**Product**
A low-priced round robot vacuum cleaner with a wet mop pad, for flats and small houses with hard floors, rugs and pets. Buyers want daily cleaning without moving furniture.

**Volume and supply**
- 100,000 a year. Cost matters more than any extra function.
- We assemble in-house. We and our suppliers mould, cast, stamp, machine, form sheet and wire, cut soft goods, and make circuit boards. Motors, cells and standard hardware are bought.

**Size and mass**
- Passes under furniture with 90 mm clearance.
- Drives between legs 400 mm apart and can turn round there.
- At most 2.6 kg, dry and empty.

**Cleaning**
- Sweeps a path at least 270 mm wide, in orderly lanes rather than at random.
- Fan suction of 1.5 kPa.
- Holds at least 0.25 litre of dirt (up to 0.2 kg) and 0.13 litre of water.

**Driving**
- At least 0.2 m/s.
- Crosses cords and rug edges up to 5 mm high with the mop fitted.
- Presses on furniture with no more than 5 N.
- Never drives down a stair.

**Power**
- 14.4 V battery, 30 W average, 1.2 hours per charge.
- Works with our present dock: two sprung contacts 81 mm apart, 45 mm behind the robot's front, 19 V at 0.6 A, with a 38 kHz infrared beacon. The same supply has a 5.5 × 2.1 mm plug.

**Use and care**
- Hair, dust and water must stay out of the drives.
- The owner empties it and removes wound hair without tools, and changes the battery with a screwdriver.

**Standards**
- IEC 60335-2-2 for the appliance, IEC 62133-2 for the battery.

The designer's answer:

**A disc that can turn where it stands**

The 400 mm gap settles the outline. A D-shaped body 330 mm wide would reach further into corners, but its front corners lie about 232 mm from the middle of the axle, so it needs a 465 mm circle to turn. A disc of the same width doesn't. I take a body of 330 mm with the wheel axis almost at its centre. The mop's rear edge turns on a circle of 345 mm, and the soft side bristles on one of about 380 mm.

Height settles the navigation. The blower, the air duct over it and the roof stack up to 77.5 mm. A laser turret of only 15 mm would make that 92.5 mm, over the limit, and it costs more than a gyroscope. So the robot keeps its lanes by gyroscope and wheel pulses.

The tyres' inner faces are 197 mm apart, so a 270 mm roller can't lie between them. I use a 144 mm roller just behind the axle and two side brushes. Their bristles reach 95 + 58 = 153 mm from the centre line, which sweeps 306 mm. The bin takes the rear, the blower the middle and the battery the front. Four cells in a flat row would be 72 mm deep, and only 58 mm is free between blower and caster. Two by two, the pack is 37.4 mm deep.

**Keeping the tyres on the floor**

With fixed wheels, a caster on a 5 mm rug edge and a mop on the floor behind would lift the tyres by about 3 mm. Each wheel therefore hangs on an arm with 22 mm of drop. A long tension spring pulls 5.7 N at 39 mm above the pivot. At the axle, 38.5 mm behind it, that is 5.7 × 39 / 38.5 = 5.8 N of downward push. Whatever a wheel carries beyond that goes through a pad on the arm into a post of the top shell.

Loaded, the robot weighs about 2.65 kg, or 26 N, so a wheel carries at most 13 N. To climb 5 mm, a 33 mm radius tyre has a lever of √(33² − 28²) = 17.5 mm, which asks for 0.23 N m. The motor gives 2.5 mN m, and four stages of 3, 3, 3 and 2.5 make 67.5:1. At 92% a stage that is 0.12 N m continuously. The current limit allows 0.6 N m for a moment. At 76 rpm the robot drives at 0.26 m/s.

At 0.6 N m the 0.6-module mesh is the worst place. It carries 0.6 / 2.5 / 0.92 / 0.009 = 29 N, and 29 / (3 × 0.6 × 0.3) gives about 54 MPa. That is close to what the acetal pinion there bears, so the current limit must hold. If the pinion fails a test of repeated peaks, the limit must come down; the climb needs only 0.23 N m. The gear it drives is glass-filled nylon. The wheel overhangs two sintered bushes. The nearer one takes about 17 N from the wheel. At peak torque the axle gear loads the other with about 0.6 / 0.012 × 21.2 / 15.2 = 70 N, which on 6 × 6 mm is still only 2 MPa.

The arm is a closed gearbox beside the tyre, and its bush housing reaches into the hollow wheel. That shortens the overhang and leaves hair no easy way in.

**Bristles for hard floors, blades for carpet**

The roller's axis is 21 mm high. Its bristles have a radius of 21.3 mm and just brush a hard floor. Its rubber blades have 19 mm, so they pass 2 mm above it and beat only carpet. Blades long enough to touch would drag all the time. Both run as chevrons whose ends lead, which gathers dirt toward the 110 mm throat. The motor gives 8 mN m through 7:1, and I rate the roller at 0.043 N m and 1,115 rpm. The keys of its end plugs are only 1 mm long, since at 2.6 mm one at each end would reach 0.9 mm into a tuft. Each side brush has 45:1 and 0.04 N m, or 0.7 N at the bristle tips.

All five gear cases share one step gear, used seven times. Most meshes pair nylon with acetal. The second mesh of each wheel and side brush drive is acetal on acetal and relies on its grease. Felt rings guard the bushes of the roller and side brushes.

**Dirt above, water below**

The rear has to hold two vessels. The water tank is the mop carrier's own back, from 4 to 19.6 mm above the floor. The bin's floor starts at 20 mm. Under the filter it has 13,500 mm² × 24 mm = 0.32 litre, and the tank holds just under 0.15 litre. A pump could shut off the water, but it needs a motor, a hose and a wet connection. I let water seep through three 1.2 mm holes and felt wicks. The price is that the mop must come off before the robot parks. That stays open: nothing tells the controller that a mop is fitted, so how to keep it from homing wet has to be worked out.

The cloth's front edge runs up a 30° ramp until its underside is 5.8 mm above the floor, so a 5 mm edge slides under it.

Air enters at the roller, passes the bin's flap, mesh, foam and pleated filter, and goes along a flat duct to a bought 15 W brushless blower. Foam frames seal the joints.

**Tooling and materials**

At 100,000 a year almost everything is injection moulded. ABS serves the shells and cases, clear PC the bin, and acetal the latch and caster body. Tyres and roller blades are TPE moulded on to their ABS cores, which saves assembly. Walls are mostly 1.6 to 2.5 mm with 0.6° of draft, and few openings need slides. Flat covers, foam, felt and cloth are die cut. The charging plates are stamped from brass and nickel-plated. At 23 × 18 mm they accept a dock contact about 11 mm off to either side.

**Putting it together, and getting the hair out**

The chassis takes its caster from below, then arms, roller unit, brush drives, blower, duct and sensors from above. The main board goes over the battery bay. Leads run from it across the housings, with slack for each moving arm, and a plug fits only sockets with its own pin-out. Eight screws from below hold the top shell. The bumper follows, then battery, roller, guard, side brushes and mop from underneath.

The owner pinches two legs of the bearing cap to swing the roller out, unclips the guard behind it, and pulls off the side brushes. The bin slides out rearward. Two screws open the battery cover, and the pack unplugs there.

**Against the brief**

- Height: met, 77.5 of 90 mm. Gap: met, 380 of 400 mm with bristles.
- Mass: 2.3 of 2.6 kg by estimate; to be weighed.
- Swept width: met, 306 mm for 270. Lanes: to be tested.
- Suction: the blower is rated at 1.5 kPa; the loss through a full filter is to be tested.
- Dirt and water: met, 0.32 and just under 0.15 litre for 0.25 and 0.13.
- Speed: met at rated load, 0.26 m/s for 0.2.
- 5 mm cords and edges: missed for cords, to be tested for rug edges. The torque is there, but the tyre needs a friction coefficient of about 0.62. At a firm edge the caster's 9 mm roller needs a push of √(9² − 4²) / 4 = 2 times its load, which has to be worked out against the 4 N per wheel below. A rug lifts the nose by its caster first, but a 5 mm cord can catch on the side brushes' hubs, which hang 2.6 mm above the floor. They must end more than 5 mm above it; how well shallower hubs would still grip their shafts and tufts has to be worked out. The guard isn't shown to let the cord pass: its latches end at 5.5 mm, and its scraper is only 1 mm thick, so the screw heads under it end at 5.2 mm, and settling tyres can use up that 0.2 mm. The heads must be flatter or sunk. With a scraper 1.5 mm thick they would end at 4.7 mm and graze the cord. Above roughly 4 N of push per wheel, an estimate, the body rises on its arms and the controller must back away.
- Furniture: a slow frontal push is to be tested. At the end of the bumper's travel its two springs give 2.9 N together and its two switches 0.6 N, which makes 3.5 N. The drive must have stopped by then, since at rated torque the wheels push with 0.24 / 0.033 = 7 N. An impact misses the target: the robot carries 0.09 J at full speed and the springs absorb 0.01 J. The infrared sensors must slow it first. Impacts and flank hits are to be tested.
- Stairs: the front sensor sees an edge about 22 mm before the caster reaches it, even with the roller swung forward. Braking is to be tested. No sensor looks down at the rear, so the controller may back up only over floor that it has just crossed.
- Run time: 37.4 Wh at 30 W gives 1.25 hours. At 2.3 A, with every drive at its rated load, it falls to 1.1 hours; 1.2 hours would take 2.76 Ah, and the pack holds 2.6. It needs cells of higher capacity unless the average stays at 30 W. To be tested, with aged cells too.
- Dock and plug: met for the contacts, 81 mm apart and 45 mm behind the front, and for the 5.5 × 2.1 mm socket; charging and homing to be tested.
- Emptying without tools, battery with a screwdriver: met. Hair without tools: met at the roller and side brushes, missed at the drive wheels, which come off only after their arms. They must come off by hand, without their arms. Each wheel well's inner wall and a post of the top shell behind it are in the way, as are the roller's gear case on the left and its housing's foot on the right, so the layout on both sides has to be worked out. The caster's snapped axle is to be tested. Sealing against hair, dust and water: to be tested. The wheels' bushes have no felt ring and may need one.
- Standards: to be tested. Cost: not costed.

Some weak spots remain. Several ribs and pockets inside the chassis have sharp corners, which need radii before the mould is cut. The tufts rely on wire anchors, because their holes scatter more than the press fit. The side brushes' detent is only about 0.2 mm deep, since a deeper one wouldn't strip from its mould. How hard tufts and brushes pull off is to be tested.

The model that follows doesn't have my three changes yet: side brush hubs that clear a 5 mm cord, flatter or sunk screw heads under the scraper, and drive wheels that come off by hand. I won't release it until all three are in and the open points above are settled.

design.py (build123d, millimetres) builds the pieces and their assembly, and ends with product, the parts list, where each made piece names the folder of its shop programs. Its other words: bodies: what moves as one, the first standing still; joins: how the copies of a body hold; joints: a tree, each at 0 in the pose drawn; stops: copies that meet at the end of a range; couples: gears, screws, belts and cables; followers: pushed along until they touch; rolls: how it runs on the floor; springs: their two ends; cables: drawn only; order: each copy with the way it comes from, and how far; show: about six seconds of the product at work; along: threaded on before the wire is fixed; limbs: a latch, tab or flap that bends as part of its piece; yearly: how many are made in a year; spec: the ratings, loads, sizes and flows of such a product; drives: what moves each axis; tools: tool points with their payload. Part 1 of 5:

FILE: design.py
"""Round robot vacuum with a mop pad. It stands on its wheels and drives toward +y."""

import math
from functools import cache

from build123d import *


SIDES = (1, -1)  # right, left
DRAFT = 0.6  # degrees, on every moulded wall
SLOPE = math.tan(math.radians(DRAFT))
SHUT = 3  # degrees, on the edges of tall windows, where steel shuts on steel
SHUT_SLOPE = math.tan(math.radians(SHUT))
COVE = 0.9  # inside radius where a floor that takes knocks meets its walls
WALL, SHELL_WALL = 2, 2.5  # chassis and bin, top shell
THIN = 1.6  # gear cases, ducts and small covers
TIGHT, FIRM = 0.04, 0.09  # interference of press fits: on a knurl or a key, and of plain seats
BOND = 0.1  # play of a glued seat
PLAY = 0.2  # running clearance of mouldings

# Body
BODY_R = 165
FLOOR = 8  # underside above the ground
DECK = FLOOR + WALL
SEAM = 52  # where chassis and top shell meet
TOP = 75.5
ROOF = TOP - SHELL_WALL
FRONT_R, FRONT_FLAT_R, FRONT_RISE = 155, 143, 17  # the chassis behind the bumper, and its chamfer
REAR_R, REAR_FLAT_R, REAR_RISE = 163.8, 149, 19
WING_R, WING_ANGLE = 161.5, 44  # the flanks step in under the bin's wings
SHOULDER = ((BODY_R, -6), (143, 5.5))  # slanted front end of the rear half
WELL_D = 9
SHORT_WELLS, SHORT_WELL_TOP = ((84, 22), (49, 100)), 20
MOP_WELL = (118, -92)
DEEP_WELLS, DEEP_WELL_TOP = ((151, -11), MOP_WELL), 58
POST_D, POST_CORE_D, POST_CORE_END = 7, 4.6, 33  # the top shell's long posts
BOSS_D, PILOT, CLEAR = 6, 2.3, 3.2  # for 2.9 screws
SMALL_BOSS_D, SMALL_PILOT, SMALL_CLEAR, SMALL_SINK = 4.8, 1.7, 2.4, 4.7  # for 2.2 screws
DECK_RIBS_X, DECK_RIBS_Y, DECK_RIB_H = (-60, -30, 0, 30, 60), (-12, 8), 3.5
VENT_ANGLES, VENT_W, VENT_FOOT = range(-26, -9, 2), 1.8, 34  # exhaust slots
LEDGE, CROWN_R, PANEL_R, PANEL_T = 72, 146.5, 142, 2  # top shell
BUTTON_AT, BUTTON_D, BUTTON_TRAVEL, BUTTON_FLOAT = (0, 80), 24, 0.25, 0.3
SPEAKER_AT, SPEAKER_D, SPEAKER_Z = (124, -61), 36, 21
GRILLE_D, GRILLE_PITCH = 2.7, 5.1
SWITCH_AT, SWITCH_Z, SWITCH_SLOT = (87.7, -55.4), 12, (9.6, 4.4)
SWITCH_L, SWITCH_W, SWITCH_H, SWITCH_TRAVEL = 12.7, 6.9, 8, 4  # slide switch 12.7 x 6.9
SWITCH_KEEPER = (SWITCH_AT[0], SWITCH_AT[1] + SWITCH_W / 2 + 2.6)  # its washer takes a finger's push
JACK_ANGLE, JACK_Z, JACK_R = 212, 45, 4.1  # socket for a 5.5 x 2.1 plug

# Battery and charging
COVER_W, COVER_Y0, COVER_Y1, COVER_CORNER, COVER_TOP = 148, 32, 89.5, 8, 12
COVER_SCREW, COVER_TONGUE_X, COVER_TONGUE_W, COVER_TONGUE_Z = (39, 42), 25, 12, DECK + 0.15
SEAM_GAP = 0.15  # round flush covers
PACK_L, PACK_W, PACK_H, PACK_Y = 137, 37.4, 19, 68.2  # four 18650 cells, two by two, with tabs and sleeve
PACK_ROOF, PAD_T = 32.5, 2
COUPLING_AT, COUPLING_SIZE, COUPLING_BAY, COUPLING_ROOF = (12, 41.3), (26, 10, 8), (42, 11.5), 23.5  # the pack unplugs under its cover
PLATE_AT, PLATE_W, PLATE_L, PLATE_T = (40.5, 120), 23, 18, 0.4
PLATE_LEG_W, PLATE_FOLD = 5, 3
SURROUND = (30, 27)

# Caster
CASTER_Y, CASTER_WELL_D, CASTER_ROOF = 122.5, 44.5, 30
CASTER_R, CASTER_TRAIL, CASTER_RIM, CASTER_BELLY = 20.8, 11, 22, 9.5
CASTER_ROLLER_R, CASTER_ROLLER_END_R, CASTER_ROLLER_W = 9, 6.8, 20
CASTER_RIB_X, CASTER_FORK_W, CASTER_DRAIN, CASTER_WELL_EDGE = 6.3, 31.2, (14.8, 3.4), 1
CASTER_AXLE_D, CASTER_AXLE_L = 3, 28
CASTER_THROAT, CASTER_LEAD_IN = 2.85, 8  # the keyholes' narrowest width, and the degrees by which each lip opens below it
STEM_D, STEM_L, STEM_SEAT, STEM_TOP, STEM_FLOAT = 4, 15, 26.5, 35, 0.5  # pressed to the floor of its hole, its head stays clear

# Gears: (teeth, module, shift)
# Teeth, bores and pins are greased before each gear case is shut: silicone grease with PTFE, NLGI 2, safe on ABS
PINION, WHEEL = (12, 0.5, 0.3), (36, 0.5, -0.3)
SECOND_PINION, THIRD_WHEEL = (10, 0.6, 0.35), (30, 0.6, -0.35)
LAST_PINION, AXLE_GEAR = (12, 0.8, 0.3), (30, 0.8, -0.3)
BRUSH_GEAR, ROLLER_GEAR = (60, 0.5, -0.3), (28, 0.5, 0.3)
WHEEL_W, PINION_W, LAST_PINION_W, AXLE_GEAR_W = 3, 4, 5.5, 5
STAGE_STEP = 3.5  # from one gear's face to the next one's
FIRST_GEAR = 2.2  # above a case's outer face
PIN_D, PIN_HOLE, PIN_BOSS_D, PIN_FLOAT = 2, 2.04, 4.4, 0.1  # each pin lies between the floors of two blind holes
ARM_PIN_L, BRUSH_PIN_L, ROLLER_PIN_L = 17.8, 15.8, 9.8  # needle rollers DIN 5402-3, h13: never longer than this
ARM_PIN_STARTS, BRUSH_PIN_START, ROLLER_PIN_START = (0.8, 0.8, 1.9), 16.1, 0.8
BUSH_BORE, BUSH_D, BUSH_L, BUSH_SEAT_D = 6, 10, 6, 13.6  # sintered bush 6 x 10 x 6
JOURNAL_D, HEX_AF, BRUSH_HEX_AF = 5.9, 5, 4.8
ROLLER_BUSH_BORE, ROLLER_BUSH_D, ROLLER_BUSH_L, ROLLER_SEAT_D, ROLLER_SPIGOT_L = 12, 15, 5, 18.4, 1.6  # sintered bush 12 x 15 x 5
ROLLER_JOURNAL_D, ROLLER_COLLAR_D = 11.9, 14.6
DOG_D, DOG_L, DOG_HUB_D, DOG_ANGLE, DOGS = 11.8, 6, 5, 32, 4  # the roller's drive: radial flanks take the torque, the tips centre it
DOG_PLAY, DOG_LAND, DOG_LUG_D, DOG_SLOT_ANGLE = 0.15, 1, 6.8, 58  # it turns one way only, so the flanks stay in touch
ROLLER_TILT = 13  # degrees by which the roller swings out on its dogs

# Wheels and arms. Points of an arm are (forward, up) from its pivot; depths run outward from its inner face.
TRACK, TYRE_R, TYRE_W, TREAD_H, TREAD_BLOCKS, RIM_R = 218, 33, 21, 1.4, 36, 29.6
TYRE_SLOT = (97.5, 121.5, -34, 35.5)
ARM_SLOT = (119.3, 140.7, -17, 45.5)
ARM_X, ARM_W = 120, 20
ARM_SEAM = ARM_W - THIN
PIVOT_Y, PIVOT_Z, PIVOT_D, PIVOT_L, LUG_W = 40, 22, 4, 30, 4
PIVOT_HEAD_X = ARM_SLOT[1] + LUG_W - 0.3
AXLE = (-38.5, TYRE_R - PIVOT_Z)
WHEEL_MOTOR, WHEEL_MOTOR_GRIP = (8.5, 16), 2  # its screws enter by 3
ARM_REAR_R, ARM_NOSE_R, ARM_MOTOR_R, GEAR_CASE_R = 16, 7, 13.2, 11.5
ARM_SCREWS, ARM_SCREW_SEAT = ((-15.5, 25.4), (-16, -0.3), (12.4, 9.4)), 18
DROP = 2 * math.degrees(math.atan2(AXLE[1], -AXLE[0]))  # 22 mm at the axle
ARM_PAD, ARM_REST = 29, (ARM_X + 6, PIVOT_Y + AXLE[0])  # the face that carries the robot
STUB, STUB_D, STUB_L = (-27, 26), 4.4, 7  # down stop and switch finger
BUSH_FACES = (-9, 12.2)
GUSSET_ANGLES, GUSSET_T, GUSSET_TOP = (90, 150, 210, 270), 1.3, 11.4  # from the bush housing to the case's wall
HUB_SEAT, HUB_SPOKE_TOP, AXLE_HEX_L, AXLE_D, AXLE_HEAD_AF, AXLE_HEAD_H = -5.6, -2, 7.3, 5.95, 8, 4
HORN_T, HORN_NECK, SPRING_Z, SPRING_POST_Y, SPRING_POST_D = 3, 2.6, 61, -36, 5.4
SPRING_D, SPRING_WIRE, SPRING_COILS, SPRING_FREE, SPRING_L = 7, 0.6, 44, 39.4, 81.6  # 6 N at the wheel
SPRING_TENSION = 1  # N, wound in
WELL_TOP, WELL_COVER_T, WELL_FRONT, WELL_BOSS = 67.4, 1.5, 36, (94, 11)  # wheel wells
SPRING_X = ARM_X + ARM_SEAM - HORN_T / 2
WELL_SCREWS = ((SPRING_X, SPRING_POST_Y), WELL_BOSS)
SPRING_END_Y = SPRING_POST_Y - SPRING_POST_D / 2 - SPRING_WIRE

# Subminiature microswitch 13 x 6 with lever
MICRO_L, MICRO_H, MICRO_T, MICRO_BELOW, MICRO_PITCH, MICRO_HOLE = 12.8, 6.5, 5.8, 1.5, 6.5, 2
MICRO_HINGE, MICRO_REACH, MICRO_LIFT, MICRO_PRESSED = (-5.4, 5.3), 10.8, 12.5, 6.1
MICRO_TAG_PITCH, MICRO_TAG_END = 5.08, 5  # solder tags, from the hinge: common, normally open, normally closed
DROP_SWITCH_X = 145.5
MICRO_PILOT = 1.3  # for a 1.7 screw

# Bumper
BUMPER_FOOT, BUMPER_WALL, BUMPER_LIP_R, BUMPER_TRAVEL = 19, 2.2, 151, 4
BUMPER_END = ((BODY_R, 5.3), (150, 11.5))
BUMPER_SCREW_R, BUMPER_SCREW_ANGLES, BUMPER_BOSS_TOP = 161.5, (6, 29.5, 60, 80), 26
SCALLOP_R, SCALLOP_D = 160.3, 14.6
STRIP_R, STRIP_FOOT, STRIP_NOTCH_R = 154.5, 11, 159.5
HOOK_X, HOOK_LUG_X, HOOK_Y, HOOK_TOP = (155.6, 160.8), 159.4, 12.6, 36
HOOK_BAY = (152.6, 3.5)  # the flank steps in behind each hook, so that the bumper's ends swing 2.6 to each side
GUIDE_X, GUIDE_W, GUIDE_TIP = 16, 9, 148  # two tongues that keep the bumper level, and about which it swings
WINDOW_END, WINDOW_Z = 25, (39, 51)
RETURN_X, RETURN_Y, RETURN_Z = 43, 138.5, 31
RETURN_D, RETURN_WIRE, RETURN_COILS, RETURN_FREE, RETURN_L = 7, 0.45, 8, 21, 16
BUMP_SWITCH, BUMP_SWITCH_Z, BUMP_PRESSED = (56.5, 134.5), 29, 5.9
CLIFFS = ((12.5, 29.5), (90, 18.5), (167.5, 29.5))  # angle, height
CLIFF_W, CLIFF_NOTCH, CLIFF_R0, CLIFF_R1, CLIFF_H = 26, 22, 151.2, 158, 13.5
EYE_ANGLES = (29.5, 60, 80, 100, 120, 150.5)  # obstacle boards
EYE_R, EYE_W, EYE_H, EYE_T = 149.4, 16, 14, 1.2
VISOR_R, VISOR_WALL, VISOR_SLOT_X, VISOR_SLOT_W, VISOR_MIDDLE_W = 157.6, 1.6, 5.2, 2.6, 5.5  # three black chambers before each board
EYE_WIRES = ((-VISOR_SLOT_X, 5.2), (-1.4, 5.2), (1.4, 5.2), (VISOR_SLOT_X, 5.2), (VISOR_SLOT_X, 2.3))  # on the board

# Side brushes. Points of a drive lie about its output, with x along its case.
BRUSH_AT, BRUSH_ANGLES = (95, 93), (102, 50)
DISH_AT, DISH_R, DISH_DEPTH = (94, 92), 36, 2
HUB_D, HUB_FACE_D, HUB_EYE_D, HUB_FOOT, HUB_TOP = 26.5, 18, 11, 2.6, 9.5
HUB_ARM_R, HUB_ARM_W, HUB_ARM_H = 21, 6, 5.2
BRISTLE_R, BRISTLE_D, BRISTLE_FAN, TUFT_D, TUFT_GRIP = 58, 0.55, 10.5, 3.5, 8
TUFT_DIP = 12  # degrees: a free tuft would end 2.7 under the floor
BRUSH_CASE_ANGLE, BRUSH_CASE_R, BRUSH_EARS = 135.5, 17.5, ((-21.7, 0), (32.7, 0))
BRUSH_NOSE, BRUSH_FLOOR, BRUSH_RIM, BRUSH_SHAFT_END = 11.5, 17.4, 32.2, 4.6
BRUSH_GEAR_Z, BRUSH_GEAR_W, BRUSH_STEP_TOP = 19.4, 2.8, 26.1
DETENT_Z, DETENT_R = 7, 2.53  # the hub clicks over the corners of its shaft

# Main roller. Points of its drive are (forward, up) from its axis.
ROLLER_Y, ROLLER_Z, ROLLER_L = -44, 21, 144
ROLLER_R = 21.3  # the floor bends the bristles by 0.3, and by more as the tyres settle
MOUTH_W, MOUTH_L = 148, 39
CORE_R, CORE_BORE, PLUG_T, PLUG_D, PLUG_L = 10, 15, 1.8, 24, 8
PLUG_KEY_W, PLUG_KEY_L = 2, 1  # the keys end short of the last tufts
ROWS, TWIST, ROLLER_ANGLE = 3, 80, 33  # blades and rows of tufts take turns; each twists from the middle to both ends
BLADE_R, BLADE_T, BLADE_TIP, BLADE_FOOT = 19, 2, 1.2, 4.8
BAND_RING_W, BAND_RING_T = 1.4, 1.3  # three rings tie the blades round the core
FIN_PITCH, FIN_LEAN, FIN_W, FIN_H = 5, 43, 2, 1  # slanted fins on the blades
FINS = ((1, 2, 4), (-1, 9.5, 9))  # face, first, count: they lean outward on the leading face, inward on the trailing one
TUFT_PITCH, TUFT_COUNT = 5, 14
ROLLER_TUFT_D, ROLLER_TUFT_TIP_D, ROLLER_TUFT_GRIP, ROLLER_TUFT_TIGHT = 2, 2.4, 2.4, 0.05
TUFT_HOLE_DEPTH = 4.5  # through the core's wall
ROLLER_PIN_DEPTH, END_PIN_L = 14, 16
HOOD_X, HOOD_R, HOOD_REAR = 77, 24.8, -76
HOOD_TOP = ROLLER_Z + HOOD_R
HOOD_FEET, HOOD_FOOT_TOP = ((85, -68), (85, -26), (-85, -68), (-71, 15)), 18
THROAT_W, THROAT_Z = 110, (25, 40)
MOTOR_SEAT, ROLLER_MOTOR_PAD = 6.5, 3.2  # the motor's screws enter by 2.5
CAP_X, CAP_T = ROLLER_L / 2 + 0.3, 1.5  # the bearing cap passes the mouth with the roller
CAP_TONGUE_W, CAP_SHOULDER, CAP_HUB_D, CAP_HUB_L, CAP_LEG_W, CAP_BARB = 8, 3, 6, 5, 1.5, 0.7
ROLLER_CASE_RIM, ROLLER_CASE_R, ROLLER_MOTOR_R, ROLLER_SCREWS = 9.8, 10.2, 12.6, ((3, 14.5), (30, -8))
SILL_TOP, SILL_X = 17, 71.5  # the ramp behind the mouth
GUARD_X, GUARD_FRONT, GUARD_REAR, GUARD_ROOF = 74.6, -68, -73.7, 23  # it carries the ramp on to the throat
SCRAPER_W, SCRAPER_Y0, SCRAPER_Y1, SCRAPER_T = 165, -77, -67.3, 1  # thin, so that its screws' heads clear a 5 mm cord
SCRAPER_SCREWS, SCRAPER_SCREW_Y = (-65, -27, 27, 65), -70.5
LIP_FOOT, LIP_T = 0.6, 1  # the scraper's front edge hangs straight down to the floor
CATCH_X, CATCH_W, CATCH_SILL, CATCH_FOOT = 44.5, 18, 12, 5.5
CATCH_Z = CATCH_SILL + PLAY

# Air path
BLOWER_AT, BLOWER_Z, BLOWER_R, BLOWER_H, BLOWER_INLET = (10, 13), 18, 29, 28, 28
BLOWER_EAR_R, BLOWER_EAR_ANGLES, BLOWER_MOUNT_Z, BLOWER_MOUNT_H = 35, (10, 140, 215), 8.5, 5
DUCT_Z, DUCT_TOP, DUCT_W, DUCT_REAR, DUCT_R, DUCT_EAR = 57.9, 72.5, 76, -74.3, 22, (43, -56)
OUTLET_W, OUTLET_Z = 62, (59.5, 67)
FOAM_T, FOAM_BAND = 4, 4
FOAM_SET = 2.7  # gaskets as squeezed: by a third, and the bin's by a quarter once the latch's play is out

# Bin
BAY_X, BAY_Y = 92.4, -76.3
BIN_X, BIN_FRONT, BIN_RIM, RAIL_X, LID_TOP = 91.6, -76.9, 54.2, 93.8, 71
BIN_FOOT = 20  # the mop's tank lies under it
FILTER = ((68, -79.2), (89.3, -104), (89.3, -115), (66.5, -127.5))
FLAP_HINGE = 7  # above the flap's middle: what lies over it is glued
FILTER_Z, FILTER_TOP, FILTER_BAR, FILTER_BAR_X = 46, 59, 5, 32.5
MESH_T, FILTER_FOAM_T = 0.5, 4
FRAME_OUT, FRAME_IN, BAND_T, BAND_W = 1.3, 2.7, 2, 4  # the filter frame's wall, inside the outline, and the foam band round it
MAGNET_AT, MAGNET_D, MAGNET_H, MAGNET_BOSS_D = (73.5, -142), 5, 3, 7.8
LID_SEAL_T, LID_SEAL_SET, LID_SEAL_W, RIM_LAND = 1, 0.7, 1.5, 0.6  # foam in a rebate of the rim
HINGE_AT, HINGE_R, HINGE_X, HINGE_W, HINGE_PIN_L = (-73.6, 54.9), 2.7, 82, 4, 8  # y and z of the lid's hinge
LID_OPEN, BIN_OUT = 204, 190  # with the bin out, the lid swings right over, until its top edge rests on the bin's front
LID_RIB_AT, LID_RIB_H = (30, -145), 3
LATCH_X, LATCH_FRONT, LATCH_R, LATCH_FLOOR, LATCH_TRAVEL = 21, -143, 162.3, 57.6, 2.5
LATCH_Y, LATCH_SCREW_X, CATCH_Y, LATCH_PLAY = -155.5, 11, -147, 0.2
LATCH_RAMP, LATCH_RAMP_ANGLE = 2.6, 30  # along its whole front edge
LATCH_GATE_W = 6  # the pocket is relieved before the latch's gate
LATCH_STOPS = ((LATCH_SCREW_X, LATCH_Y), (-LATCH_SCREW_X, LATCH_Y))  # one on each side of the spring

# Mop
MOP_R, MOP_CENTRE, MOP_FRONT, MOP_CORNER, MOP_T = 168, -3.2, -77.2, 11, 2
MOP_LOBE, MOP_LOBE_R, MOP_LOBE_T = (128.5, -82), 7.5, 1
MOP_PRESS = 0.4  # of pile, which the floor flattens, and more as the tyres settle; the water's weight lies on it
MOP_RAMP, MOP_BEND_R, MOP_TOP = 30, 3, FLOOR - 0.1  # the cloth runs up a ramp at its front
TANK_X, TANK_FRONT, TANK_R, TANK_RIM = 91, -91, 164.4, 18  # it holds 0.15 litre
FILLER_AT, FILLER_D, FILLER_CUP_D, FILLER_CUP_H, FILLER_L, TANK_VENT = (0, -135), 12, 26, 2.4, 4.5, (30, -135)
WICKS, WICK_D, WICK_T, WICK_SEAT, SEEP_D = ((-70, -104), (0, -104), (70, -104)), 10, 2, 1.8, 1.2  # water seeps through three felts into the cloth
PEG_D, PEG_TOP, SPIGOT_D, SPIGOT_L = WELL_D - 0.6, FLOOR + 6, 6, 5
MOP_PLUG_D, MOP_RIB_D, MOP_RIB_W, MOP_RIBS = 8.2, 9.5, 0.8, 12
TAPE_AT, TAPE_SIZE, RAMP_TAPE_SIZE, TAPE_T = ((45, -127), (-45, -127)), (60, 20), (240, 8), 0.6

# Boards
BOARD_X, BOARD_Y0, BOARD_Y1, BOARD_Z, BOARD_T = 60, 48, 126, 40, 1.6
BOARD_SCREWS, BOARD_RESTS = ((54, 54), (54, 120)), ((0, 60), (0, 108))
BUTTON_BOARD, BUTTON_BOARD_Z, BUTTON_SCREW_X, TACT_H = (50, 28), 62, 19, 5
SERIES = {"JST VH": (3.96, 8.5, 16.5, 10), "JST XH": (2.5, 5.8, 9.8, 3), "JST EH": (2.5, 3.8, 8.1, 3), "JST PH": (2, 4.5, 8.5, 2), "JST ZH": (1.5, 3.5, 5.6, 1), "Molex KK 254": (2.54, 5.8, 14, 4)}  # pitch, depth, height, amperes
PLUGS = {  # series and pins. A plug fits only sockets with its own pin-out
    "Battery connector": ("JST VH", 3), "Brush connector": ("JST XH", 2), "Roller connector": ("JST EH", 2), "Charge connector": ("Molex KK 254", 2),
    "Speaker connector": ("JST ZH", 2), "Button connector": ("JST ZH", 5), **{f"Connector {pins}-way": ("JST PH", pins) for pins in range(2, 7)},
}
SOCKETS = {  # on the main board: x, y, angle, plug
    "battery": (42.5, 53.3, 0, "Battery connector"), "switch": (31.5, 53, 0, "Connector 2-way"), "speaker": (23, 53, 0, "Speaker connector"), "button": (-8, 53, 0, "Button connector"),
    "fan": (-21, 53, 0, "Connector 4-way"), "jack": (-32, 53, 0, "Charge connector"), "roller": (-40.5, 53, 0, "Roller connector"),
    **{f"{side} {name}": (s * 56, y, 90, plug) for side, s in (("right", 1), ("left", -1))
       for name, y, plug in (("wheel", 67, "Connector 6-way"), ("drop", 78.5, "Connector 2-way"), ("brush", 87, "Brush connector"), ("cliff", 111, "Connector 3-way"))},
    "right bump": (45, 122, 0, "Connector 2-way"), "dock": (21, 121.5, 0, "Charge connector"), "front cliff": (11, 122, 0, "Connector 3-way"), "left bump": (-45, 122, 0, "Connector 2-way"),
    **{f"{side} eye {k}": (x, 102.5 + 6.5 * k, 0, "Connector 5-way") for side, x in (("right", 33), ("left", -33)) for k in (1, 2, 3)},
}


# ---------------------------------------------------------------- points and features
def polar(r, angle, about=(0, 0)):
    return about[0] + r * math.cos(math.radians(angle)), about[1] + r * math.sin(math.radians(angle))


def bearing(a, b):
    return math.degrees(math.atan2(b[1] - a[1], b[0] - a[0]))


def apex(a, b, leg):
    """The point left of a to b that lies one leg from both."""
    return polar(leg, bearing(a, b) + math.degrees(math.acos(math.dist(a, b) / 2 / leg)), a)


def centres(one, other):
    return (one[0] + other[0]) * one[1] / 2


def pairs(*points):
    return [(s * x, y) for x, y in points for s in SIDES]


def symmetric(*corners):
    return [*corners, *[(-c[0], *c[1:]) for c in reversed(corners)]]


def outline(*corners):
    """A face through corners (x, y), or (x, y, radius) where one is rounded."""
    face = Face(Wire.make_polygon([c[:2] for c in corners]))
    for x, y, radius in (c for c in corners if len(c) > 2):
        face = face.fillet_2d(radius, [face.vertices().sort_by_distance((x, y, 0))[0]])
    return face if face.normal_at().Z > 0 else -face


def oblong(x0, x1, y0, y1, radius=0):
    return outline(*[(x, y, radius)[:3 if radius else 2] for x, y in ((x0, y0), (x1, y0), (x1, y1), (x0, y1))])


def sector(r0, r1, start, end):
    arcs = [Edge.make_three_point_arc(*[polar(r, a) for a in (start, (start + end) / 2, end)]) for r in (r0, r1)]
    face = Face(Wire([*arcs, *[Edge.make_line(polar(r0, a), polar(r1, a)) for a in (start, end)]]))
    return face if face.normal_at().Z > 0 else -face


def hull(circles, less=0):
    """The face inside a band laid round (centre, radius) circles, which are listed anticlockwise."""
    normals = [bearing(a, b) - math.degrees(math.acos((ra - rb) / math.dist(a, b))) for (a, ra), (b, rb) in zip(circles, [*circles[1:], circles[0]])]
    edges = []
    for k, (at, r) in enumerate(circles):
        start, (after, next_r) = normals[k - 1], circles[(k + 1) % len(circles)]
        sweep = (normals[k] - start) % 360
        edges.append(Edge.make_three_point_arc(*[polar(r - less, start + part * sweep, at) for part in (0, 0.5, 1)]))
        edges.append(Edge.make_line(polar(r - less, normals[k], at), polar(next_r - less, normals[k], after)))
    return Face(Wire(edges))


def hexagon(across_flats):
    return outline(*[polar(across_flats / math.sqrt(3), a) for a in range(0, 360, 60)])


def prism(face, start, end):
    return Solid.extrude(Pos(0, 0, start) * face, (0, 0, end - start))


def drafted(face, start, end, draft=DRAFT):
    """An extrusion that has the face's size at the height start and narrows toward end."""
    solid = prism(face, start, end)
    walls = [f for f in solid.faces() if abs(f.normal_at().Z) < 0.5]
    return solid.draft(walls, Plane((0, 0, start), z_dir=(0, 0, end - start)), draft)


def rib(x0, x1, y0, y1, start, end, radius=0, draft=DRAFT):
    return drafted(oblong(x0, x1, y0, y1, radius), start, end, draft)


def block(x0, x1, y0, y1, start, end, radius=0):
    return prism(oblong(x0, x1, y0, y1, radius), start, end)


def coved(solid, z, radius=COVE):
    """The solid with its edges at the height z rounded."""
    return solid.solid().fillet(radius, [e for e in solid.edges() if all(abs((e @ t).Z - z) < 0.01 for t in (0, 0.5, 1))])


def cone(at, d0, d1, start, end):
    return Solid.make_cone(d0 / 2, d1 / 2, abs(end - start), Plane((*at, start), x_dir=(1, 0, 0), z_dir=(0, 0, end - start)))


def taper(at, d, start, end):
    """A drafted round, d across at its root, the height start."""
    return cone(at, d, d - 2 * SLOPE * abs(end - start), start, end)


def boss(at, d, start, end):
    """A drafted round, d across at its tip, the height end."""
    return cone(at, d + 2 * SLOPE * abs(end - start), d, start, end)


def rod(at, d, start, end):
    return Solid.make_cylinder(d / 2, abs(end - start), Plane((*at, min(start, end))))


def bore(at, d, mouth, end, lead=0.3):
    """A hole with a lead-in chamfer at its mouth."""
    way = math.copysign(1, end - mouth)
    return Pos(*at) * turned((0, mouth), (d / 2 + lead, mouth), (d / 2, mouth + way * lead), (d / 2, end), (0, end))


def pilot(at, d, mouth, end):
    """A drafted hole with a lead-in, for a thread-forming screw, a pin that turns or a wide bush."""
    way = math.copysign(1, end - mouth)
    return Pos(*at) * turned((0, mouth), (d / 2 + 0.3, mouth), (d / 2, mouth + way * 0.3), (d / 2 - SLOPE * abs(end - mouth), end), (0, end))


def seat(at, d, mouth, end):
    """A hole for a pin or a bush: drafted from its mouth, and straight for the last 2.8, where it bears."""
    way, wide = math.copysign(1, end - mouth), d / 2 + 1.5 * SLOPE * (abs(end - mouth) - 2.8)
    if abs(end - mouth) < 3.2:
        return bore(at, d, mouth, end, 0.2)
    return Pos(*at) * turned((0, mouth), (wide + 0.25, mouth), (wide, mouth + way * 0.25), (d / 2, end - way * 2.8), (d / 2, end), (0, end))


def turned(*corners):
    """A section (radius, height) revolved about z."""
    return Solid.revolve(Plane.XZ * outline(*corners), 360, Axis.Z)


def along_x(face, x0, x1):
    """A section (y, z) extruded along x."""
    return Plane.YZ * prism(face, x0, x1)


def mirrored(*solids):
    return [*solids, *[s.mirror(Plane.YZ) for s in solids]]


def grow(*solids):
    add(list(solids))


def cut(*solids):
    add(list(solids), mode=Mode.SUBTRACT)


def keep(solid):
    add(solid, mode=Mode.INTERSECT)


def teeth(gear):
    """Involute spur teeth of 20 degrees, with a tooth on +x, thinned by 0.08 module for backlash."""
    count, module, shift = gear
    pressure, pitch = math.radians(20), count * module / 2
    base, tip, root = pitch * math.cos(pressure), pitch + module * (0.92 + shift), pitch - module * (1.25 - shift)

    def half(r):
        roll = math.acos(min(base / r, 1))
        return math.degrees((math.pi / 2 - 0.08 + 2 * shift * math.tan(pressure)) / count + math.tan(pressure) - pressure - math.tan(roll) + roll)

    foot, edges = max(base, root), []
    for at in (360 * k / count for k in range(count)):
        for s in SIDES:
            edges.append(Edge.make_three_point_arc(*[polar(r, at + s * half(r)) for r in (foot, (foot + tip) / 2, tip)]))
            if root < base:
                edges.append(Edge.make_line(polar(root, at + s * half(root)), polar(base, at + s * half(base))))
        edges.append(Edge.make_line(polar(tip, at - half(tip)), polar(tip, at + half(tip))))
        edges.append(Edge.make_line(polar(root, at + half(root)), polar(root, at + 360 / count - half(root))))
    return Face(Wire(edges))


def phases(points, meshes, start=0):
    """The angle of each shaft of a train at which its teeth mesh; the first, the output, stands at start."""
    angles = [start]
    for a, b, (one, other) in zip(points, points[1:], meshes):
        line = bearing(a, b)
        angles.append(line + 180 - (180 - one[0] * (line - angles[-1])) / other[0])
    return angles


# Gear trains, each from its output to its motor
O = (0, 0)
STAGE = centres(PINION, WHEEL)
THIRD = polar(centres(AXLE_GEAR, LAST_PINION), 8, AXLE)
SECOND = polar(centres(THIRD_WHEEL, SECOND_PINION), 0, THIRD)
FIRST = apex(SECOND, WHEEL_MOTOR, STAGE)
ARM_TRAIN, ARM_MESHES = (AXLE, THIRD, SECOND, FIRST, WHEEL_MOTOR), ((AXLE_GEAR, LAST_PINION), (THIRD_WHEEL, SECOND_PINION), *[(WHEEL, PINION)] * 2)
ARM_GEARS = tuple((at, FIRST_GEAR + k * STAGE_STEP, width) for k, (at, width) in enumerate(((FIRST, PINION_W), (SECOND, PINION_W), (THIRD, LAST_PINION_W))))
ARM_PINS = tuple(zip(ARM_GEARS, ARM_PIN_STARTS))
AXLE_GEAR_Z = FIRST_GEAR + 3 * STAGE_STEP
ARM_HULL = ((O, ARM_NOSE_R), (WHEEL_MOTOR, ARM_MOTOR_R), (FIRST, GEAR_CASE_R), (AXLE, ARM_REAR_R))
WHEEL_MOTOR_ANGLE = bearing(WHEEL_MOTOR, FIRST) - 90
MOTOR_SCREW_R, ROLLER_MOTOR_SCREW_R = 8.5, 8
WHEEL_MOTOR_SCREWS = [polar(s * MOTOR_SCREW_R, WHEEL_MOTOR_ANGLE, WHEEL_MOTOR) for s in SIDES]
STUB_DOWN = polar(math.hypot(*STUB), bearing(O, STUB) + DROP, (PIVOT_Y, PIVOT_Z))
DROP_STOP_Z = STUB_DOWN[1] - STUB_D / 2
DROP_SWITCH = (STUB_DOWN[0] + 4.5, DROP_STOP_Z - MICRO_PRESSED)  # y and z of its mounting holes

BRUSH_SPREAD = math.degrees(math.asin(STAGE / 2 / centres(BRUSH_GEAR, PINION)))
BRUSH_SECOND, BRUSH_FIRST = (polar(centres(BRUSH_GEAR, PINION), -s * BRUSH_SPREAD) for s in SIDES)
BRUSH_MOTOR = apex(BRUSH_SECOND, BRUSH_FIRST, STAGE)
BRUSH_TRAIN, BRUSH_MESHES = (O, BRUSH_SECOND, BRUSH_FIRST, BRUSH_MOTOR), ((BRUSH_GEAR, PINION), *[(WHEEL, PINION)] * 2)
BRUSH_GEARS = ((BRUSH_FIRST, BRUSH_STEP_TOP + STAGE_STEP), (BRUSH_SECOND, BRUSH_STEP_TOP))
BRUSH_HULL = ((O, BRUSH_CASE_R), (BRUSH_SECOND, GEAR_CASE_R), (BRUSH_FIRST, GEAR_CASE_R))
BRUSH_MOTOR_SCREWS = [polar(s * MOTOR_SCREW_R, 90, BRUSH_MOTOR) for s in SIDES]
BRUSH_CASE_ANGLES = (BRUSH_CASE_ANGLE, 180 - BRUSH_CASE_ANGLE)
BRUSH_BOSSES = pairs(*[polar(x, BRUSH_CASE_ANGLE, BRUSH_AT) for x, _ in BRUSH_EARS])

IDLER = polar(centres(ROLLER_GEAR, WHEEL), 25)
ROLLER_FIRST = polar(STAGE, 0, IDLER)
ROLLER_MOTOR = polar(STAGE, 0, ROLLER_FIRST)
ROLLER_TRAIN, ROLLER_MESHES = (O, IDLER, ROLLER_FIRST, ROLLER_MOTOR), ((ROLLER_GEAR, WHEEL), (WHEEL, PINION), (WHEEL, PINION))
ROLLER_HULL = ((O, ROLLER_CASE_R), (ROLLER_MOTOR, ROLLER_MOTOR_R), (IDLER, GEAR_CASE_R))
ROLLER_MOTOR_SCREWS = [polar(s * ROLLER_MOTOR_SCREW_R, 90, ROLLER_MOTOR) for s in SIDES]
CORE_X = ROLLER_L / 2 - PLUG_T
BLADE_ANGLES = [360 * k / ROWS for k in range(ROWS)]
TUFT_PLACES = [(s * (k + 0.5) * TUFT_PITCH, blade + 180 / ROWS) for blade in BLADE_ANGLES for s in SIDES for k in range(TUFT_COUNT)]
BLOWER_BOSSES = [polar(BLOWER_EAR_R, a, BLOWER_AT) for a in BLOWER_EAR_ANGLES]
BUMP_SCREW = (BUMP_SWITCH[0] + MICRO_PITCH / 2, BUMP_SWITCH[1])
BUMPER_SCREWS = pairs(*[polar(BUMPER_SCREW_R, a) for a in BUMPER_SCREW_ANGLES])


# ---------------------------------------------------------------- chassis and shells
def rear_plan(wall):
    (x0, y0), (x1, y1) = SHOULDER
    return outline(*symmetric((2 * x0 - x1, -2 * BODY_R), (2 * x0 - x1, 2 * y0 - y1 - 1.1 * wall), (x1, y1 - 1.1 * wall)))


def wing_plan(wall):
    return sector(WING_R - wall, BODY_R + 10, 180 + WING_ANGLE - 0.4 * wall, 360 - WING_ANGLE + 0.4 * wall)


def tub(flat_r, r, rise, wall, top):
    """A round tub with a blended chamfer under its rim; with wall, the room inside it."""
    return turned((0, FLOOR + wall), (flat_r - wall / 3, FLOOR + wall, 10 - wall), (r - wall, rise + wall / 2, 4 - wall), (r - wall + SLOPE * (top - rise), top), (0, top))


def dishes(wall):
    return [cone(at, 2 * DISH_R + 3.5 + wall, 2 * DISH_R - 7 + wall, FLOOR - 1 + wall, FLOOR + DISH_DEPTH + wall) for at in pairs(DISH_AT)]


def deep_wells(wall=0):
    return [taper(at, WELL_D + 1.8 * wall, FLOOR, DEEP_WELL_TOP + wall) for at in pairs(*DEEP_WELLS)]


@cache
def chassis_body(wall=0):
    """The chassis as one solid, with all that is sunk into it from below; with wall, the room inside."""
    top, gap = SEAM + wall, SEAM_GAP + wall
    with BuildPart() as body:
        grow(tub(REAR_FLAT_R, REAR_R, REAR_RISE, wall, top))
        keep(drafted(rear_plan(wall), top, FLOOR - 1))
        cut(drafted(wing_plan(wall), FLOOR - 1, top + 1))
        grow(tub(FRONT_FLAT_R, FRONT_R, FRONT_RISE, wall, top))
        cut(rib(-BAY_X - wall, BAY_X + wall, -2 * BODY_R, BAY_Y + wall, FLOOR, top + 1))  # bin bay
        cut(*mirrored(rib(HOOK_BAY[0] - wall, BODY_R, HOOK_BAY[1] - wall, HOOK_Y + 1.2 + wall, FLOOR, top + 1)))
        cut(*dishes(wall))
        cut(rib(-COVER_W / 2 - gap, COVER_W / 2 + gap, COVER_Y0 - gap, COVER_Y1 + gap, FLOOR, COVER_TOP + wall + 0.1, COVER_CORNER + gap))
        bay = rib(-PACK_L / 2 - 1 - wall, PACK_L / 2 + 1 + wall, PACK_Y - PACK_W / 2 - 0.5 - wall, PACK_Y + PACK_W / 2 + 0.5 + wall, DECK + 1, PACK_ROOF + wall, 1.5 + wall)
        cut(coved(bay, PACK_ROOF + wall, COVE + wall))
        (x, y), (length, width) = COUPLING_AT, COUPLING_BAY
        cut(rib(x - length / 2 - wall, x + length / 2 + wall, y - width / 2 - wall, PACK_Y, DECK + 1, COUPLING_ROOF + wall, 1 + wall))
        cut(coved(taper((0, CASTER_Y), CASTER_WELL_D + 2 * wall, FLOOR, CASTER_ROOF + wall), CASTER_ROOF + wall, COVE + wall), *deep_wells(wall))
        cut(*[taper(at, WELL_D + 1.8 * wall, FLOOR, SHORT_WELL_TOP + wall) for at in pairs(*SHORT_WELLS)])
        cut(*[taper(at, SCALLOP_D + 2 * wall, FLOOR, BUMPER_BOSS_TOP + 1.5 + wall) for at in pairs(*[polar(SCALLOP_R, a) for a in BUMPER_SCREW_ANGLES])])
    return body.part


def chassis_underside_cores():
    """Blind holes and grooves that open downward."""
    (x, y), (w, h) = PLATE_AT, SURROUND
    groove = block(x - w / 2, x + w / 2, y - h / 2, y + h / 2, FLOOR, FLOOR + 0.4, 2) - block(x - w / 2 + 0.8, x + w / 2 - 0.8, y - h / 2 + 0.8, y + h / 2 - 0.8, FLOOR, DECK, 1.2)
    edge = cone((0, CASTER_Y), CASTER_WELL_D + 2 * CASTER_WELL_EDGE, CASTER_WELL_D - 2, FLOOR, FLOOR + CASTER_WELL_EDGE + 1)
    return [*mirrored(groove), edge, *[pilot(at, SMALL_PILOT, COVER_TOP + 0.1, COVER_TOP + 7) for at in pairs(COVER_SCREW)]]


def pivot_core():
    """The pin's hole through both lugs, and the way for its head through the flank."""
    at = (PIVOT_Y, PIVOT_Z)
    return Plane.YZ * (rod(at, PIVOT_D - TIGHT, ARM_SLOT[0] - LUG_W - 1, PIVOT_HEAD_X) + boss(at, 7.4, 1.2 * BODY_R, PIVOT_HEAD_X))


def notch(x0, x1, y0, y1, sill):
    """A window that is open at the seam. It has its size at the sill, and widens upward on all sides."""
    return rib(x0, x1, y0, y1, sill, SEAM, draft=-SHUT)


def visor_reach():
    """All that lies behind a visor's face, which leans."""
    return rib(0, VISOR_R, -EYE_W, EYE_W, SEAM, SEAM - EYE_H - VISOR_WALL, draft=SHUT)


def visor_slots():
    slots = ((-VISOR_SLOT_X, VISOR_SLOT_W), (0, VISOR_MIDDLE_W), (VISOR_SLOT_X, VISOR_SLOT_W))
    return [Rot(0, 0, a) * (rib(EYE_R + EYE_T - 0.4, VISOR_R + 2, y - w / 2, y + w / 2, SEAM, SEAM - EYE_H) & visor_reach()) for a in EYE_ANGLES for y, w in slots]


def jack_notch():
    lean = SHUT_SLOPE * (SEAM - JACK_Z + JACK_R)
    section = outline(*symmetric((JACK_R - lean / 3, JACK_Z - JACK_R, JACK_R - 0.4), (JACK_R + lean, SEAM)))
    return Rot(0, 0, JACK_ANGLE) * (along_x(section, REAR_R - 4, BODY_R + 2) & notch(0, REAR_R + 0.4, -EYE_W, EYE_W, JACK_Z - JACK_R - 1))


def chassis_windows():
    """For the roller housing's rear wall, the bumper's springs and pads, the cliff sensors, the exhaust and the jack."""
    sill = RETURN_Z - 4.5
    wall = cone(O, 2 * FRONT_R + 0.6, 2 * FRONT_R + 0.6 + 2 * SHUT_SLOPE * (SEAM - sill), sill, SEAM) - chassis_body(WALL + 0.2)
    return [notch(-HOOD_X - 0.5, HOOD_X + 0.5, BAY_Y - 0.3, BAY_Y + WALL + 0.3, DECK) + notch(-GUARD_X - PLAY, GUARD_X + PLAY, BAY_Y - 0.3, BAY_Y + WALL, FLOOR).split(Plane.XY.offset(DECK), Keep.BOTTOM),
            *mirrored(notch(RETURN_X - 4.2, BUMP_SWITCH[0] + 7.6, BUMP_SWITCH[1] + 4, BODY_R, sill) & wall),
            *[Rot(0, 0, a) * notch(CLIFF_R0, FRONT_R + 0.3, -CLIFF_NOTCH / 2 - 0.1, CLIFF_NOTCH / 2 + 0.1, z) for a, z in CLIFFS],
            *mirrored(*[Rot(0, 0, a) * notch(REAR_R - 2.5, REAR_R + 0.4, -VENT_W / 2, VENT_W / 2, VENT_FOOT) for a in VENT_ANGLES]), jack_notch()]

def make_chassis():
    x, y = BUMP_SWITCH
    (drop_y, drop_z), inside = DROP_SWITCH, chassis_body(WALL / 2)
    with BuildPart() as chassis:
        add(chassis_body())
        cut(chassis_body(WALL))
        grow(*[well & block(-BODY_R, BODY_R, -BODY_R, BODY_R, VENT_FOOT, TOP) for well in deep_wells(WALL)])
        cut(*deep_wells())

        # Screw bosses for the roller housing, blower, brush drives, main board and battery cover
        bosses = [*[(at, DECK, HOOD_FOOT_TOP) for at in HOOD_FEET], *[(at, DECK, BLOWER_Z + BLOWER_MOUNT_Z) for at in BLOWER_BOSSES],
                  *[(at, DECK, BRUSH_RIM - THIN) for at in BRUSH_BOSSES],
                  *[(at, PACK_ROOF + WALL, BOARD_Z) for at in pairs(BOARD_SCREWS[0])], *[(at, DECK, BOARD_Z) for at in pairs(BOARD_SCREWS[1])]]
        grow(*[boss(at, BOSS_D - 0.4, foot - 0.5, top) & inside for at, foot, top in bosses], *[boss(at, SMALL_BOSS_D, COVER_TOP + 1, COVER_TOP + 8.5) for at in pairs(COVER_SCREW)])
        cut(*[pilot(at, PILOT, top, max(foot - 0.6, top - 12)) for at, foot, top in bosses])
        grow(*[boss(at, 3.5, foot + 1, BOARD_Z) for at, foot in zip(BOARD_RESTS, (PACK_ROOF, CASTER_ROOF))])
        grow(boss((0, CASTER_Y), 8, CASTER_ROOF + 1, STEM_TOP), boss((0, CASTER_Y), 8, CASTER_ROOF + 1, STEM_SEAT))  # caster bearing

        # Wheel modules: pivot lugs, spring post, well, and the drop switch's pocket with the arm's stop
        grow(*mirrored(rib(ARM_SLOT[0] - LUG_W, ARM_SLOT[0], PIVOT_Y - 4.3, PIVOT_Y + 4.3, DECK - 1, PIVOT_Z + 3.9),
                       rib(ARM_SLOT[1], ARM_SLOT[1] + LUG_W, PIVOT_Y - 4.3, PIVOT_Y + 4.3, DECK - 1, PIVOT_Z + 3.9) & inside,
                       *[boss(at, SPRING_POST_D - 0.15, DECK - 1, WELL_TOP) for at in WELL_SCREWS],
                       rib(TYRE_SLOT[0] - 2.4, TYRE_SLOT[0], TYRE_SLOT[2] - 2.4, WELL_BOSS[1], DECK - 1, WELL_TOP), rib(TYRE_SLOT[0] - 2.4, TYRE_SLOT[1], TYRE_SLOT[2] - 2.4, TYRE_SLOT[2], DECK - 1, WELL_TOP),
                       rib(SPRING_X - 7, SPRING_X + 7, SPRING_POST_Y - 1.1, SPRING_POST_Y + 1.1, DECK - 1, SPRING_Z - SPRING_WIRE / 2),
                       rib(SPRING_X - 1.1, SPRING_X + 1.1, SPRING_POST_Y - 5, SPRING_POST_Y + 13, DECK - 1, SPRING_Z - SPRING_D),
                       rib(DROP_SWITCH_X - 4.5, DROP_SWITCH_X + 4.5, drop_y - 8, drop_y + 8, DECK - 1, DROP_STOP_Z) & inside))
        cut(*mirrored(*[pilot(at, PILOT, WELL_TOP, WELL_TOP - 20) for at in WELL_SCREWS],
                      block(DROP_SWITCH_X - (MICRO_T + PLAY) / 2, DROP_SWITCH_X + (MICRO_T + PLAY) / 2, drop_y - (MICRO_L + PLAY) / 2, drop_y + (MICRO_L + PLAY) / 2, drop_z - MICRO_BELOW, SEAM),
                      rib(DROP_SWITCH_X - 1.6, DROP_SWITCH_X + 1.6, drop_y - 5.9, drop_y + 9, DROP_STOP_Z + 1, DECK + 4),
                      block(DROP_SWITCH_X - (MICRO_T + PLAY) / 2, DROP_SWITCH_X + 5, drop_y - 9, drop_y + 9, DROP_STOP_Z - 2, DROP_STOP_Z + 1)))

        # Bumper: hook lugs, spring cradles, switch stands, and grooved fins and visors for the obstacle boards
        cradle = rib(RETURN_X - 5.6, RETURN_X + 5.6, RETURN_Y - 2, RETURN_Y + 6, DECK - 1, RETURN_Z + 5) & inside
        cradle -= rib(RETURN_X - 3.9, RETURN_X + 3.9, RETURN_Y - 0.05, RETURN_Y + 8, RETURN_Z + 5, DECK)
        fins = [rib(EYE_R - 2, FRONT_R - 1, s * 8.5 - 1.6, s * 8.5 + 1.6, FRONT_RISE - 5, SEAM) for s in SIDES]
        divider = (VISOR_MIDDLE_W / 2 + VISOR_SLOT_X - VISOR_SLOT_W / 2) / 2
        fins += [rib(EYE_R + EYE_T - 0.3, FRONT_R - 0.5, s * divider - 1.3, s * divider + 1.3, FRONT_RISE - 5, SEAM) for s in SIDES]
        half = VISOR_SLOT_X + VISOR_SLOT_W / 2 + VISOR_WALL
        visor = rib(FRONT_R - 1.4, VISOR_R + 1, -half, half, SEAM, SEAM - EYE_H - VISOR_WALL) & visor_reach()
        grow(*mirrored(rib(HOOK_BAY[0] - 1, HOOK_LUG_X, HOOK_Y, HOOK_Y + 2.4, SEAM, HOOK_TOP - 6), cradle,
                       rib(RETURN_X - 0.9, RETURN_X + 0.9, RETURN_Y - 1, RETURN_Y + 6, DECK, RETURN_Z - RETURN_D / 2 - 0.1) & inside,
                       rib(x - 6.4, x + 6.4, y - 1.5, y + 1.7, DECK - 1, BUMP_SWITCH_Z) & inside,
                       taper((x - MICRO_PITCH / 2, y), MICRO_HOLE - 0.1, BUMP_SWITCH_Z, BUMP_SWITCH_Z + 3), boss(BUMP_SCREW, SMALL_BOSS_D - 0.8, DECK - 1, BUMP_SWITCH_Z) & inside))
        cut(*[pilot(at, MICRO_PILOT, BUMP_SWITCH_Z, BUMP_SWITCH_Z - 7.5) for at in pairs(BUMP_SCREW)])
        grow(*[(Rot(0, 0, a) * fin) & inside for a in EYE_ANGLES for fin in fins], *[Rot(0, 0, a) * visor for a in EYE_ANGLES])
        cut(*[Rot(0, 0, a) * rib(EYE_R - 0.2, EYE_R + EYE_T + 0.2, -EYE_W / 2 - 0.25, EYE_W / 2 + 0.25, SEAM, SEAM - EYE_H) for a in EYE_ANGLES])
        cut(*visor_slots())

        # Ribs on the deck between the battery bay and the roller
        grow(*[rib(at - 0.65, at + 0.65, ROLLER_Y + HOOD_R + 1, COVER_Y0 - 1, DECK - 1, DECK + DECK_RIB_H) for at in DECK_RIBS_X],
             *[rib(DECK_RIBS_X[0], TYRE_SLOT[0] - 1, at - 0.65, at + 0.65, DECK - 1, DECK + DECK_RIB_H) for at in DECK_RIBS_Y])

        # Speaker ring and main switch pocket
        ring = boss(SPEAKER_AT, SPEAKER_D + 3.4, DECK - 1, SPEAKER_Z + 2) - taper(SPEAKER_AT, SPEAKER_D - 2, SPEAKER_Z + 2, FLOOR)
        grow((ring - rod(SPEAKER_AT, SPEAKER_D + 0.3, SPEAKER_Z, SEAM)) & inside)
        grow(boss(SWITCH_KEEPER, BOSS_D - 0.4, DECK - 1, SWITCH_Z + SWITCH_H))
        with Locations(SWITCH_AT):
            grow(rib(-SWITCH_L / 2 - 1.6, SWITCH_L / 2 + 1.6, -SWITCH_W / 2 - 1.6, SWITCH_W / 2 + 1.6, DECK - 1, SWITCH_Z + 6))
            cut(block(-SWITCH_L / 2 - 0.1, SWITCH_L / 2 + 0.1, -SWITCH_W / 2 - 0.1, SWITCH_W / 2 + 0.1, SWITCH_Z, SEAM),
                rib(-SWITCH_SLOT[0] / 2, SWITCH_SLOT[0] / 2, -SWITCH_SLOT[1] / 2, SWITCH_SLOT[1] / 2, SWITCH_Z + 0.5, FLOOR - 1))
        cut(pilot(SWITCH_KEEPER, PILOT, SWITCH_Z + SWITCH_H, DECK))

        # Openings in the floor
        cut(*mirrored(block(*TYRE_SLOT, FLOOR - 1, DECK + 0.01), block(*ARM_SLOT, FLOOR - 1, DECK + 5)))
        rear, back = ROLLER_Y - MOUTH_L / 2, GUARD_FRONT + 0.05
        cut(block(-MOUTH_W / 2, MOUTH_W / 2, rear, rear + MOUTH_L, FLOOR - 1, DECK + 1), block(-GUARD_X - PLAY, GUARD_X + PLAY, BAY_Y + 1, back, FLOOR - 1, DECK + 1))
        sill = outline((rear, DECK), (back + 0.9, SILL_TOP), (back + 0.1, SILL_TOP), (back, DECK))  # stiffens the bar behind the mouth, and leads the dirt up
        grow(along_x(sill, -SILL_X, SILL_X) & rib(-SILL_X, SILL_X, -BODY_R, 0, DECK, SEAM))
        grille = [polar(k * GRILLE_PITCH, a, SPEAKER_AT) for a in range(0, 360, 45) for k in ((2, 3) if a % 90 else (1, 2, 3))]
        cut(*[taper(at, GRILLE_D + 0.2, SPEAKER_Z, FLOOR - 1) & rod(SPEAKER_AT, SPEAKER_D - 2.4, 0, SEAM) for at in (SPEAKER_AT, *grille)])
        cut(*[rod(at, BUSH_SEAT_D + 0.6, FLOOR, DECK + DISH_DEPTH + 1) for at in pairs(BRUSH_AT)], bore((0, CASTER_Y), STEM_D + PLAY, STEM_TOP, STEM_SEAT))
        cut(*[rod(at, CLEAR, top, top + WALL) for wells, top in ((SHORT_WELLS, SHORT_WELL_TOP), (DEEP_WELLS, DEEP_WELL_TOP)) for at in pairs(*wells)])
        with Locations(*pairs(*[(PLATE_AT[0], PLATE_AT[1] + s * (PLATE_L - PLATE_T) / 2) for s in SIDES])):
            cut(block(-PLATE_LEG_W / 2 - 0.1, PLATE_LEG_W / 2 + 0.1, -0.6, 0.6, FLOOR - 1, DECK + 1))
        with Locations(*pairs((COVER_TONGUE_X, COVER_Y1 + SEAM_GAP))):  # windows for the battery cover's tongues
            cut(rib(-COVER_TONGUE_W / 2 - 0.4, COVER_TONGUE_W / 2 + 0.4, -0.15, 4, COVER_TOP + WALL + 1, DECK))
        with Locations(COUPLING_AT):  # a window for the battery lead's plug, and a wall that keeps the coupling off the cells
            end, side = COUPLING_BAY[0] / 2, COUPLING_BAY[1] / 2
            cut(block(end - 14, end - 1, -4.6, 4.6, COUPLING_ROOF - 0.1, COUPLING_ROOF + WALL + 1, 1))
            grow(rib(7 - end, end + 1, side, side + 1.8, COUPLING_ROOF + 0.5, COVER_TOP + 0.3))
        cut(*chassis_underside_cores())

        # Openings in the flanks
        cut(*chassis_windows(), *mirrored(pivot_core()))
    return chassis.part


@cache
def shell_body(wall=0):
    """The top shell as one solid."""
    foot, front = SEAM - wall, FRONT_R + 0.4 - wall
    lean = SLOPE * (TOP - SEAM)
    with BuildPart() as body:
        grow(turned((0, foot), (BODY_R - wall, foot), (BODY_R - wall - lean, TOP - wall, 3.5 - wall), (0, TOP - wall)))
        keep(drafted(rear_plan(wall), foot, TOP + 1))
        grow(turned((0, foot), (front, foot), (front - lean, LEDGE - wall, 3 - wall), (CROWN_R - wall, LEDGE - wall), (CROWN_R - wall - 0.5, TOP - wall), (0, TOP - wall)))
    return body.part


def post_cores():
    return [taper(at, POST_CORE_D, TOP, POST_CORE_END) for at in pairs(*SHORT_WELLS)]


OVER_BIN = LID_TOP + 0.3


def wing_window():
    """The top shell's opening for the bin's lid and its wings. Its ends lean, and it widens downward."""
    ends = drafted(outline(O, polar(2 * BODY_R, 180 + WING_ANGLE - 0.2), polar(2 * BODY_R, 360 - WING_ANGLE + 0.2)), SEAM, OVER_BIN, SHUT)
    band = turned((WING_R + 0.3, SEAM), (BODY_R + SHUT_SLOPE * (OVER_BIN - SEAM), SEAM), (BODY_R, OVER_BIN), (WING_R + 0.3 + SLOPE * (OVER_BIN - SEAM), OVER_BIN))
    return ends & band


def make_top_shell():
    inside = shell_body(WALL / 2)
    with BuildPart() as shell:
        add(shell_body())
        cut(shell_body(SHELL_WALL))
        # The flanks step in under the bin's wings, and two walls hold its rails down
        horn = drafted(sector(WING_R - WALL, WING_R + 0.2, 360 - 56, 360 - WING_ANGLE + 0.8), ROOF + 1, SEAM)
        step = Rot(0, 0, -WING_ANGLE) * rib(WING_R - 1, BODY_R - 1, -0.6, WALL + 0.4, ROOF, SEAM)
        grow(*mirrored(horn, step & inside, rib(BAY_X - 0.4, BAY_X + 1.8, -132, BAY_Y, ROOF + 1, BIN_RIM + 0.3) & rod(O, 2 * WING_R - 1, 0, TOP)))
        cut(wing_window(), rib(-BAY_X + 0.3, BAY_X - 0.3, -2 * BODY_R, BAY_Y, SEAM - 1, OVER_BIN))
        cut(rib(-RAIL_X - 0.4, RAIL_X + 0.4, -2 * BODY_R, BAY_Y, SEAM - 1, BIN_RIM + 0.3))
        # Notch and catch for the bin's latch
        grow(rib(-LATCH_X - 2.5, LATCH_X + 2.5, CATCH_Y - 4, CATCH_Y, ROOF + 1, OVER_BIN))
        cut(rib(-LATCH_X - 0.5, LATCH_X + 0.5, -2 * BODY_R, CATCH_Y - 2, LID_TOP, TOP + 1, 0.8))
        # Posts for the eight shell screws and the button board
        grow(*[boss(at, POST_D, ROOF + 1, SHORT_WELL_TOP + WALL) for at in pairs(*SHORT_WELLS)], *[boss(at, BOSS_D, ROOF + 1, DEEP_WELL_TOP + WALL) for at in pairs(*DEEP_WELLS)])
        cut(*post_cores(), *[pilot(at, PILOT, SHORT_WELL_TOP + WALL, POST_CORE_END - 2) for at in pairs(*SHORT_WELLS)],
            *[pilot(at, PILOT, DEEP_WELL_TOP + WALL, ROOF) for at in pairs(*DEEP_WELLS)])
        with Locations(*pairs((BUTTON_SCREW_X, BUTTON_AT[1]))):
            grow(boss(O, SMALL_BOSS_D, ROOF + 1, BUTTON_BOARD_Z + BOARD_T))
            cut(pilot(O, SMALL_PILOT, BUTTON_BOARD_Z + BOARD_T, ROOF))
        cut(rod(BUTTON_AT, BUTTON_D + 0.5, ROOF - 1, TOP + 1))
        # Hollow posts that rest on the wheel arms
        with Locations(*pairs(ARM_REST)):
            grow(boss(O, POST_D, ROOF + 1, PIVOT_Z + ARM_PAD - 0.08))
            cut(taper(O, 4.4, PIVOT_Z + ARM_PAD - 0.08, ROOF))
        # Tongues that hold the drop switches, the cliff sensors and the obstacle boards down
        x, (y, z) = DROP_SWITCH_X + MICRO_T / 2, DROP_SWITCH
        tip = z + MICRO_H - MICRO_BELOW + 0.05
        grow(*mirrored(rib(x - 0.9, x + 0.4, y - 3.5, y + 3.5, tip, LEDGE - 1, draft=-DRAFT), rib(x, x + 1.5, y - 0.6, y + 0.6, tip, LEDGE - 1, draft=-DRAFT)))
        grow(*[Rot(0, 0, a) * rib(FRONT_R - 1.55, FRONT_R + 0.05, -9.5, 9.5, SEAM, z + CLIFF_H + 0.1) for a, z in CLIFFS])
        grow(*[Rot(0, 0, a) * rib(EYE_R - 1, FRONT_R - 1, -0.8, 0.8, LEDGE - 1, SEAM + 0.1) for a in EYE_ANGLES])
        cut(*mirrored(rib(GUIDE_X - GUIDE_W / 2 - 0.15, GUIDE_X + GUIDE_W / 2 + 0.15, GUIDE_TIP, BODY_R, SEAM - 1, SEAM + WALL + PLAY)))  # the bumper's guides
        grow(Rot(0, 0, JACK_ANGLE) * rib(BODY_R - 2.45, BODY_R - 1, -JACK_R - 0.3, JACK_R + 0.3, SEAM, JACK_Z + JACK_R))  # closes the jack's notch
        # Stiffening ribs under the roof
        grow(*mirrored(rib(59.4, 60.6, -70, 125, ROOF + 0.5, ROOF - 4)), rib(-130, 130, 44.4, 45.6, ROOF + 0.5, ROOF - 3))
    return shell.part


def make_top_panel():
    with BuildPart() as panel:
        with BuildSketch():
            Circle(PANEL_R)
            with Locations(BUTTON_AT):
                Circle(BUTTON_D / 2 + 0.25, mode=Mode.SUBTRACT)
        extrude(amount=PANEL_T)
    return panel.part
